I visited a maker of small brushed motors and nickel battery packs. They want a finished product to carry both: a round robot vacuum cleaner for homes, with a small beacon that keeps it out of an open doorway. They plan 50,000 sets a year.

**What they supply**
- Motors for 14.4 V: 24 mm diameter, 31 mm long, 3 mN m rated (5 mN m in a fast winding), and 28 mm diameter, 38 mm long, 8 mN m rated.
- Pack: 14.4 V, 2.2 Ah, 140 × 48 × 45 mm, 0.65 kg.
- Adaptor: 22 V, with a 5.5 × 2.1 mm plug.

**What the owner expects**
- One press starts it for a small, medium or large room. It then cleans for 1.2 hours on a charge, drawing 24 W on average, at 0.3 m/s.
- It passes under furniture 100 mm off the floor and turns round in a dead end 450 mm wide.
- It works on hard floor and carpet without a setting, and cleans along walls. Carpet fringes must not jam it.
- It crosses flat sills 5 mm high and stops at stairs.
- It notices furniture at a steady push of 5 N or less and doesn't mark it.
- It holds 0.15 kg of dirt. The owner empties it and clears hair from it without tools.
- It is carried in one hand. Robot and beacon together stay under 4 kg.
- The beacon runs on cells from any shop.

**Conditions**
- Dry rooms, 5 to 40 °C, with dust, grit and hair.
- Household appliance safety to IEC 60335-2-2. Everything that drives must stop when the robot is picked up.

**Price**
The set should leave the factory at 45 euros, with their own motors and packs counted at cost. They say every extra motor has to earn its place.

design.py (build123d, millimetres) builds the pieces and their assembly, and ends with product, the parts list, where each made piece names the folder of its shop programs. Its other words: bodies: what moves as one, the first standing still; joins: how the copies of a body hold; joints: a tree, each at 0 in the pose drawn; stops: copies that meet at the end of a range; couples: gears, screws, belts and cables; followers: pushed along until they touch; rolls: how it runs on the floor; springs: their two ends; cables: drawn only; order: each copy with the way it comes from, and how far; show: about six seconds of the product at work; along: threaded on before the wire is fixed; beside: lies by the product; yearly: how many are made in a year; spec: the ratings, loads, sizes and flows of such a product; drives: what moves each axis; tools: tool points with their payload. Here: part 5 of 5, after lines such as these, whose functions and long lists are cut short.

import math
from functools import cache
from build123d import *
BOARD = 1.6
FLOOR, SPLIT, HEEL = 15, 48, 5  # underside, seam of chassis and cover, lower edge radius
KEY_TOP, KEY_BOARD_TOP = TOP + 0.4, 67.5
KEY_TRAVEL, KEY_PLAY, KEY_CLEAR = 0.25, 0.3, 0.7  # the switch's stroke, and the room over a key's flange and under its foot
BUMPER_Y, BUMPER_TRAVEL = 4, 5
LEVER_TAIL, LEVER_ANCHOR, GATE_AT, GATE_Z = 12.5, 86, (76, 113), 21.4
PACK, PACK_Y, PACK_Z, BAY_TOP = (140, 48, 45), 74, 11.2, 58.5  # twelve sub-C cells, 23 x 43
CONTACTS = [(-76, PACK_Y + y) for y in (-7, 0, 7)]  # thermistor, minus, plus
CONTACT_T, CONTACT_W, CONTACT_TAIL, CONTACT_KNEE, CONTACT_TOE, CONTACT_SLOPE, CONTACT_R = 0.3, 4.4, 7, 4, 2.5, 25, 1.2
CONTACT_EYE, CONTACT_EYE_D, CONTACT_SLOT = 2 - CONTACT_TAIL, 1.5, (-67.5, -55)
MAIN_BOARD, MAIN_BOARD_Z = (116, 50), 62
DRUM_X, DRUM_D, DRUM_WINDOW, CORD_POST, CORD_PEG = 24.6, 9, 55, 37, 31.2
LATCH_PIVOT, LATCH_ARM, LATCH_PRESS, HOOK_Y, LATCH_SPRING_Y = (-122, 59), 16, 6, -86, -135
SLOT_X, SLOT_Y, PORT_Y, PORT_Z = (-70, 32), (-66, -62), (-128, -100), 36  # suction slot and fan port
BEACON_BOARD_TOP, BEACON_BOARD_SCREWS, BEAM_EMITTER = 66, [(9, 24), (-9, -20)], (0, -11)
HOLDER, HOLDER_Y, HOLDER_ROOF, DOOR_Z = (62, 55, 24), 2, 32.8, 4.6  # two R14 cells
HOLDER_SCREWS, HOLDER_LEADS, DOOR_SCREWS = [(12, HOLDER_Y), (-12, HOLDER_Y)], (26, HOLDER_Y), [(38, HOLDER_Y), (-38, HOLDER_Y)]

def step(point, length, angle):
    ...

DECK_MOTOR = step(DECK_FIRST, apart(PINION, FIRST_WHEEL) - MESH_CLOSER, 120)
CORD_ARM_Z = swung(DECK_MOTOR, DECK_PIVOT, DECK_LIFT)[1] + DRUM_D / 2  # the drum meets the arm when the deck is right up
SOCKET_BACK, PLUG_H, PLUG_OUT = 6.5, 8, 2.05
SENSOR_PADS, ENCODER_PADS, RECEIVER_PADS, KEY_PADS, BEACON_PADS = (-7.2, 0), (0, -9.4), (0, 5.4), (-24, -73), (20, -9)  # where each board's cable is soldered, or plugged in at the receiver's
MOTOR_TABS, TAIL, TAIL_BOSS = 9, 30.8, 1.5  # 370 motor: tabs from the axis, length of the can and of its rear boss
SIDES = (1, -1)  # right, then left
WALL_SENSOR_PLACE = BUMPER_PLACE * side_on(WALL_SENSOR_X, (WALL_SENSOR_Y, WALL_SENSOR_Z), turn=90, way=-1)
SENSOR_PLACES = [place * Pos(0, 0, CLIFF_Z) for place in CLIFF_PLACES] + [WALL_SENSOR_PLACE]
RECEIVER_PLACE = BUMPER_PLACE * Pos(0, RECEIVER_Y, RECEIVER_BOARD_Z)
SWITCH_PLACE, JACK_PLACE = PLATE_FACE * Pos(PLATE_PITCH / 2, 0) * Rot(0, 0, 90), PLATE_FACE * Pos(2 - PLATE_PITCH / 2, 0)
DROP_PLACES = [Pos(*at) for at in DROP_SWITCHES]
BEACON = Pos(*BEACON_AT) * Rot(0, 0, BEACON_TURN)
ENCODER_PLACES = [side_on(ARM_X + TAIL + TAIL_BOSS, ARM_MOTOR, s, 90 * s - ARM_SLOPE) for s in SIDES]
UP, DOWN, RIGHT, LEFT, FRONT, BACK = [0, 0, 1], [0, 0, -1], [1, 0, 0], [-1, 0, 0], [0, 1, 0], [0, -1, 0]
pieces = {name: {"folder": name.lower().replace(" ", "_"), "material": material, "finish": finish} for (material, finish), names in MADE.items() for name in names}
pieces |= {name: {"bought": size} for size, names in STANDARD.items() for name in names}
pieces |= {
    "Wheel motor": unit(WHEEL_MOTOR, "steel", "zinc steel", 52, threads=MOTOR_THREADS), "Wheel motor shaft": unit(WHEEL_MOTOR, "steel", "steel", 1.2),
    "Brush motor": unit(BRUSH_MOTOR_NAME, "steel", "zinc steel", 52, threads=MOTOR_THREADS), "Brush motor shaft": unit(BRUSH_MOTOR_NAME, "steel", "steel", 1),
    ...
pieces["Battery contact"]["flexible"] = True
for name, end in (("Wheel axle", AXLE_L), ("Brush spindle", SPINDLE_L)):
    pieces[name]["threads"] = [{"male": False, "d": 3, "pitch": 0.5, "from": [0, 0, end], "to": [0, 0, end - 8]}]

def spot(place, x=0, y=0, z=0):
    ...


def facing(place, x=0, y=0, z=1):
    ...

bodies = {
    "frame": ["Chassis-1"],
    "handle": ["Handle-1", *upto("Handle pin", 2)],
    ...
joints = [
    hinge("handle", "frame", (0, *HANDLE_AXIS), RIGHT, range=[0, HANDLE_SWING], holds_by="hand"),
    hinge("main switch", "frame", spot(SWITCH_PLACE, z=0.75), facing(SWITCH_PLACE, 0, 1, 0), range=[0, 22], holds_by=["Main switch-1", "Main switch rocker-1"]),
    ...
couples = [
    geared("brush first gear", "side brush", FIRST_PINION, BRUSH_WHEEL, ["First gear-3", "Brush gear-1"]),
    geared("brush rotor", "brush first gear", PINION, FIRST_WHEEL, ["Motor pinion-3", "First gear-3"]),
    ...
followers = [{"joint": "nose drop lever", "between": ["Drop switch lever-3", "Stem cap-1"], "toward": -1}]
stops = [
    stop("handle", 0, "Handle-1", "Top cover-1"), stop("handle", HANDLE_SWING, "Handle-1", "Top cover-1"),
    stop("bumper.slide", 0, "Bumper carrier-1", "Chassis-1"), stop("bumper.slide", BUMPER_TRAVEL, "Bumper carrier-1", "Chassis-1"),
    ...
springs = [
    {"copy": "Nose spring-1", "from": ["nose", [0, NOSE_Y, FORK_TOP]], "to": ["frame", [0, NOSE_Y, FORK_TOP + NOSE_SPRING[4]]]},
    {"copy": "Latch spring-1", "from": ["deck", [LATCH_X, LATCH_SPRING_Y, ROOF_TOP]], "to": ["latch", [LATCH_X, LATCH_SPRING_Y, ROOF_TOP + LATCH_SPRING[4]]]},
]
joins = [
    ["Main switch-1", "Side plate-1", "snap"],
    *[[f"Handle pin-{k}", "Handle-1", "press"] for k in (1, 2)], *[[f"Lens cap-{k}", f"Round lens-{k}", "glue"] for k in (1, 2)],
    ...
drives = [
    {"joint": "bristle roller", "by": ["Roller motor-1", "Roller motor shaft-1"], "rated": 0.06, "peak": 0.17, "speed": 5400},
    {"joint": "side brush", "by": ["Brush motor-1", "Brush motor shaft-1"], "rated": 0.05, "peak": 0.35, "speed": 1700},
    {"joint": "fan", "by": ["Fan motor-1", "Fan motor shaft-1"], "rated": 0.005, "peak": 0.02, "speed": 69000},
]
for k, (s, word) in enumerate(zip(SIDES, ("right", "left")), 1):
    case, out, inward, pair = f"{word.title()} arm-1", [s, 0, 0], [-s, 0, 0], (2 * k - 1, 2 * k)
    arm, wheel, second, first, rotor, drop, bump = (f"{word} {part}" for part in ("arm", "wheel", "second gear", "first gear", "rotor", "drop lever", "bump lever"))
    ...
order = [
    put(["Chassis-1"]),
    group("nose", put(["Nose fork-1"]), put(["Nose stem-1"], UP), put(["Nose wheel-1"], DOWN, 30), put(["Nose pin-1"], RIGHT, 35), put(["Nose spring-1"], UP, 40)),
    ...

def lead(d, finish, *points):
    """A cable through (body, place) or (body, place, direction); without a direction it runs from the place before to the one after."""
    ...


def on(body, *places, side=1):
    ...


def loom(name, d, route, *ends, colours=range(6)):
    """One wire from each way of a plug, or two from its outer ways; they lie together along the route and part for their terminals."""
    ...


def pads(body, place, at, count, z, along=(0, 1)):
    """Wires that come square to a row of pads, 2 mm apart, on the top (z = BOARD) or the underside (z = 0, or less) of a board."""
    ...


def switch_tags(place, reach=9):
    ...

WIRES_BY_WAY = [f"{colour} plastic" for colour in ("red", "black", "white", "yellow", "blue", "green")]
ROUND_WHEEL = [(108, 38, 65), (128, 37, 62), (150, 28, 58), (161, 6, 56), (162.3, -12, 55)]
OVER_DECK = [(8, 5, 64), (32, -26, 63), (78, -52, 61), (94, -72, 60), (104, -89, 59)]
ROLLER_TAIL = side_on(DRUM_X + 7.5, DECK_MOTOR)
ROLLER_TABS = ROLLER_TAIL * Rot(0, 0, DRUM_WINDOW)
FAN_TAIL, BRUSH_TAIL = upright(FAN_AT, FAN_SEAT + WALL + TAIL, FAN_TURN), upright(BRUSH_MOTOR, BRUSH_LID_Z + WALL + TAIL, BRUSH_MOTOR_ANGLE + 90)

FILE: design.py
# Supply rails
#   14.4 V, 1.7 A running, 4 A peak: NiMH pack > three leaf contacts > 4 A fuse > main switch > motor drivers (24 AWG; pack and switch have two wires and two ways a pole)
#   5 V, 0.06 A, 0.27 A peak: SPX2920 on the main board, fed from the main switch or from the adaptor > controller, keys and lamps (28 AWG). The controller switches two branches of it:
#     SENSE for encoders, bump gates, receiver and pull-ups, and FLASH for the diodes of the reflex sensors. After a run, when stuck and under 12 V it shuts both and sleeps, at 0.2 mA
#   22 V, 0.6 A: current-limited adaptor at the charging socket > diode > MOSFET, switched by the controller on the thermistor's word > 0.75 A resettable fuse > ballast resistor > fuse > pack,
#     with the main switch on or off; a trickle of 20 mA passes the MOSFET by. A plugged-in charger blocks all drives
#   3 V, 0.1 A peak: two R14 cells > beacon board > two emitters
# Drives and sensors, each with the socket of the same name. No plug fits a socket with another pin-out
#   wheel motors: one DRV8871 bridge each, which limits at 0.7 A; five wires carry the motor's two leads and its Hall encoder, by which the controller holds 0.3 m/s
#   roller, fan and side brush motors: low-side MOSFETs with flywheel diodes; over their common shunt the controller holds them to 2.5 A together, and a stalled side brush
#     trips its own 0.35 A resettable fuse; two wires each
#   four cliff sensors and the wall sensor: three wires each; their diodes flash at 46 mA, and the controller takes each dark reading off the lit one
#   two bump gates and the infrared receiver: three wires each, to controller inputs; the receiver's lead has a second plug, in the bumper
#   three drop switches: two wires each; the nose's makes the robot back off, a wheel's stops all drives. The main switch breaks the battery line; there is no other stop button
#   three keys and the lamp: six wires, whose plug is reached with the cover tilted up
cables = [
    *loom("battery", 1.3, [], *[[("frame", (-72, (y + PACK_Y) / 2 + 2 + pair, 67)), ("frame", (x + CONTACT_EYE, y + pair / 2, MAIN_BOARD_Z + CONTACT_T), [-0.3, 0, -1])]
                                for (x, y), pairs in zip(CONTACTS[::-1], ((0.8, -0.8), (0.8, -0.8), (0,))) for pair in pairs], colours=(0, 0, 1, 1, 2)),
    *loom("main switch", 1.3, on("frame", (14, 32, 66), *OVER_DECK, (115, -92, 55)),
          *[[("frame", spot(SWITCH_PLACE, 11, -2, z + pair)), ("frame", spot(SWITCH_PLACE, x, -1.4, -15 + pair))] for x, z in ((5, -17), (0, -21)) for pair in (0.7, -0.7)], colours=(0, 0, 3, 3)),
    *loom("charger", 1.2, on("frame", (5, 32, 66), *[(x - 2.5, y - 2, z) for x, y, z in OVER_DECK], (111, -96, 55)), *[[("frame", spot(JACK_PLACE, x, 8, -19)), ("frame", spot(JACK_PLACE, x, 0, -13))] for x in (1.8, -1.8)]),
    *loom("fan", 1.2, on("frame", (-6, 30, 66), (-2, -5, 63), (22, -45, 61)) + on("deck", (46, -80, 57), (54, -102, 60), (57, -110, 68)),
          [("deck", spot(FAN_TAIL, -3, 9, 5)), ("deck", spot(FAN_TAIL, MOTOR_TABS, 1, 2.6))], [("deck", spot(FAN_TAIL, -MOTOR_TABS - 0.2, 0, 2.6))]),
    *loom("rollers", 1.3, on("frame", (33, 41, 63), (37, 38, 54), (45, 34.5, 52), (49, 33, 60), (44, 31, 68), (36, 27.5, 68.5)),  # a slack loop takes the motor's rocking
          *[[("adjuster", spot(ROLLER_TABS, 16, 0, s * 0.8), facing(ROLLER_TABS, -1, 0, 0)), ("adjuster", spot(ROLLER_TABS, 11, s * 0.8)), ("adjuster", spot(ROLLER_TABS, 5, s * 6)),
             ("adjuster", spot(ROLLER_TABS, 1, s * MOTOR_TABS))] for s in (1, -1)]),
    *loom("side brush", 1.2, on("frame", (72, 67, 65), (83, 60, 67), (90, 57.5, 71)), *[[("frame", spot(BRUSH_TAIL, s * MOTOR_TABS, 1, 2.6))] for s in (1, -1)]),
    *loom("keys", 0.9, on("frame", (-24, 30, 65.5), (-42, 5, 62), (-40, -30, 62), (-27, -55, 58.5), (-24, -65, 58.5)), *pads("frame", Pos(0, 0, KEY_BOARD_TOP - BOARD), KEY_PADS, 6, 0, (1, 0))),
    *loom("nose drop", 0.9, on("frame", (-4, 106, 62)), *switch_tags(DROP_PLACES[2])),
    *loom("receiver", 0.9, on("frame", (10, 112, 63), (22, 132, 56), (25.5, 147, 46), (25.5, 158, 45.5))  # its spare length lies folded behind the bumper
          + on("bumper", (18, 168, 45), (-10, 171, 44), (-32, 168, 45), (-38, 166.5, 50), (-32, 168, 55), (-8, 173, 52), (22, 171, 51), (30, 168, 54), (22, 166.5, 57.5), (6, 166, 58)),
          *pads("bumper", RECEIVER_PLACE, RECEIVER_PADS, 3, -PLUG_H, (-1, 0))),
    *loom("wall", 0.9, on("frame", (38, 112, 63), (56, 121, 57), (84, 117, 52), (108, 103, 46), (125, 92, 43), (136, 82, 41)) + on("bumper", (146, 68, 30), (151, 59, 20)),
          *pads("bumper", WALL_SENSOR_PLACE, SENSOR_PADS, 3, BOARD)),
    lead(0.8, "white plastic", ("adjuster", spot(ROLLER_TAIL, -6, 0, -4.5), LEFT), *[(body, spot(ROLLER_TAIL, *step((0, 0), DRUM_D / 2 + 0.45, angle), -7.5), [0, *step((0, 0), 1, angle + 90)])
         for body, angle in (("adjuster", 225), ("adjuster", 280), ("deck", 290), ("deck", 325), ("deck", 360))], ("frame", (DRUM_X, DECK_MOTOR[0] + DRUM_D / 2 + 0.4, CORD_ARM_Z + 3), UP)),  # the deck's cord
    *[lead(1.2, colour, ("frame", spot(BEACON, HOLDER_LEADS[0], HOLDER_Y + s, HOLDER_ROOF), UP), ("frame", spot(BEACON, 24, s * 1.5 - 3, 50)),
           ("frame", spot(BEACON, BEACON_PADS[0], BEACON_PADS[1] + s, BEACON_BOARD_TOP - BOARD), UP)) for s, colour in zip((1, -1), WIRES_BY_WAY)],
]
for k, (s, word) in enumerate(zip(SIDES, ("right", "left"))):
    front_cliff, cliff = SENSOR_PLACES[2 - k], SENSOR_PLACES[3 - 3 * k]
    to_wheel = [(72, 56, 65), (86, 42, 66)] if s > 0 else [(38, 35, 65.5), (60, 29, 64), (86, 34, 66)]
    cables += [
        *loom(f"{word} wheel", 1, on("frame", (47, 38.5, 65), (62, 34, 63), (86, 38, 63), *ROUND_WHEEL, (161, -26, 51), side=s) + on(f"{word} arm", (158, -38, 45), side=s),
              *pads(f"{word} arm", ENCODER_PLACES[k], ENCODER_PADS, 5, BOARD, (1, 0))),
        *loom(f"{word} drop", 0.9, on("frame", *to_wheel, *[(x, y, z + 2.6) for x, y, z in ROUND_WHEEL], (156, -45, 59), (146, -69, 50), (137, -79, 32), side=s), *switch_tags(DROP_PLACES[k], 8)),
        *loom(f"{word} bump", 0.9, on("frame", (48, 108, 63), (62, 111, 54), (77, 113, 44), side=s), *pads("frame", Pos(s * GATE_AT[0], GATE_AT[1], GATE_Z), (s * 4.2, 0), 3, 11)),
        *loom(f"{word} front cliff", 0.9, on("frame", (18.5, 110, 63), (21, 124, 54), (22.5, 146, 41.5), (22.5, 158, 40.5), side=s) + on("bumper", (18, 166, 33), side=s), *pads("bumper", front_cliff, SENSOR_PADS, 3, BOARD)),
        *loom(f"{word} cliff", 0.9, on("frame", *([(76, 82, 64), (105, 78, 52), (131, 58, 44)] if s > 0 else [(75, 59, 65), (105, 54, 54), (131, 46, 42)]), side=s), *pads("frame", cliff, SENSOR_PADS, 3, BOARD)),
    ]


product = {
    "name": "Robot vacuum cleaner with barrier beacon",
    "yearly": 50000,
    "pieces": pieces, "bodies": bodies, "joins": joins, "joints": joints, "stops": stops, "couples": couples, "followers": followers, "springs": springs,
    "drives": drives, "cables": cables, "order": order, "beside": ["Beacon base-1"],
    "rolls": {"along": FRONT, "wheels": [["right wheel", "Tyre-1"], ["left wheel", "Tyre-2"], ["nose wheel", "Nose wheel-1"]]},
    "tools": [{"on": "Bin-1", "at": [-18, -105, 30], "payload_kg": 0.15}],
    "show": [
        {"move": {"middle key": KEY_TRAVEL}, "seconds": 0.3}, {"move": {"middle key": 0}, "seconds": 0.2},
        {"move": {"roll": 450, "bristle roller": 2880, "side brush": 1080, "fan": 7200}, "seconds": 2, "steady": True},
        {"move": {"bumper.slide": BUMPER_TRAVEL}, "seconds": 0.3},
        {"move": {"roll": 0, "bumper.slide": 0, "bristle roller": 5040, "side brush": 1800, "fan": 12600}, "seconds": 1.6, "steady": True},
        {"move": {"latch": LATCH_PRESS}, "seconds": 0.4}, {"move": {"bin": 110, "handle": 85}, "seconds": 1.2},
    ],
    "spec": {"grams": 3500, "volts": 14.4, "watts": 24, "run_hours": 1.2,
             "flows": [{"of": "air", "bar": 0.005, "in": [sum(SLOT_X) / 2, sum(SLOT_Y) / 2, FLOOR], "out": [80, -148.5, 23], "bore": 2}]},
}
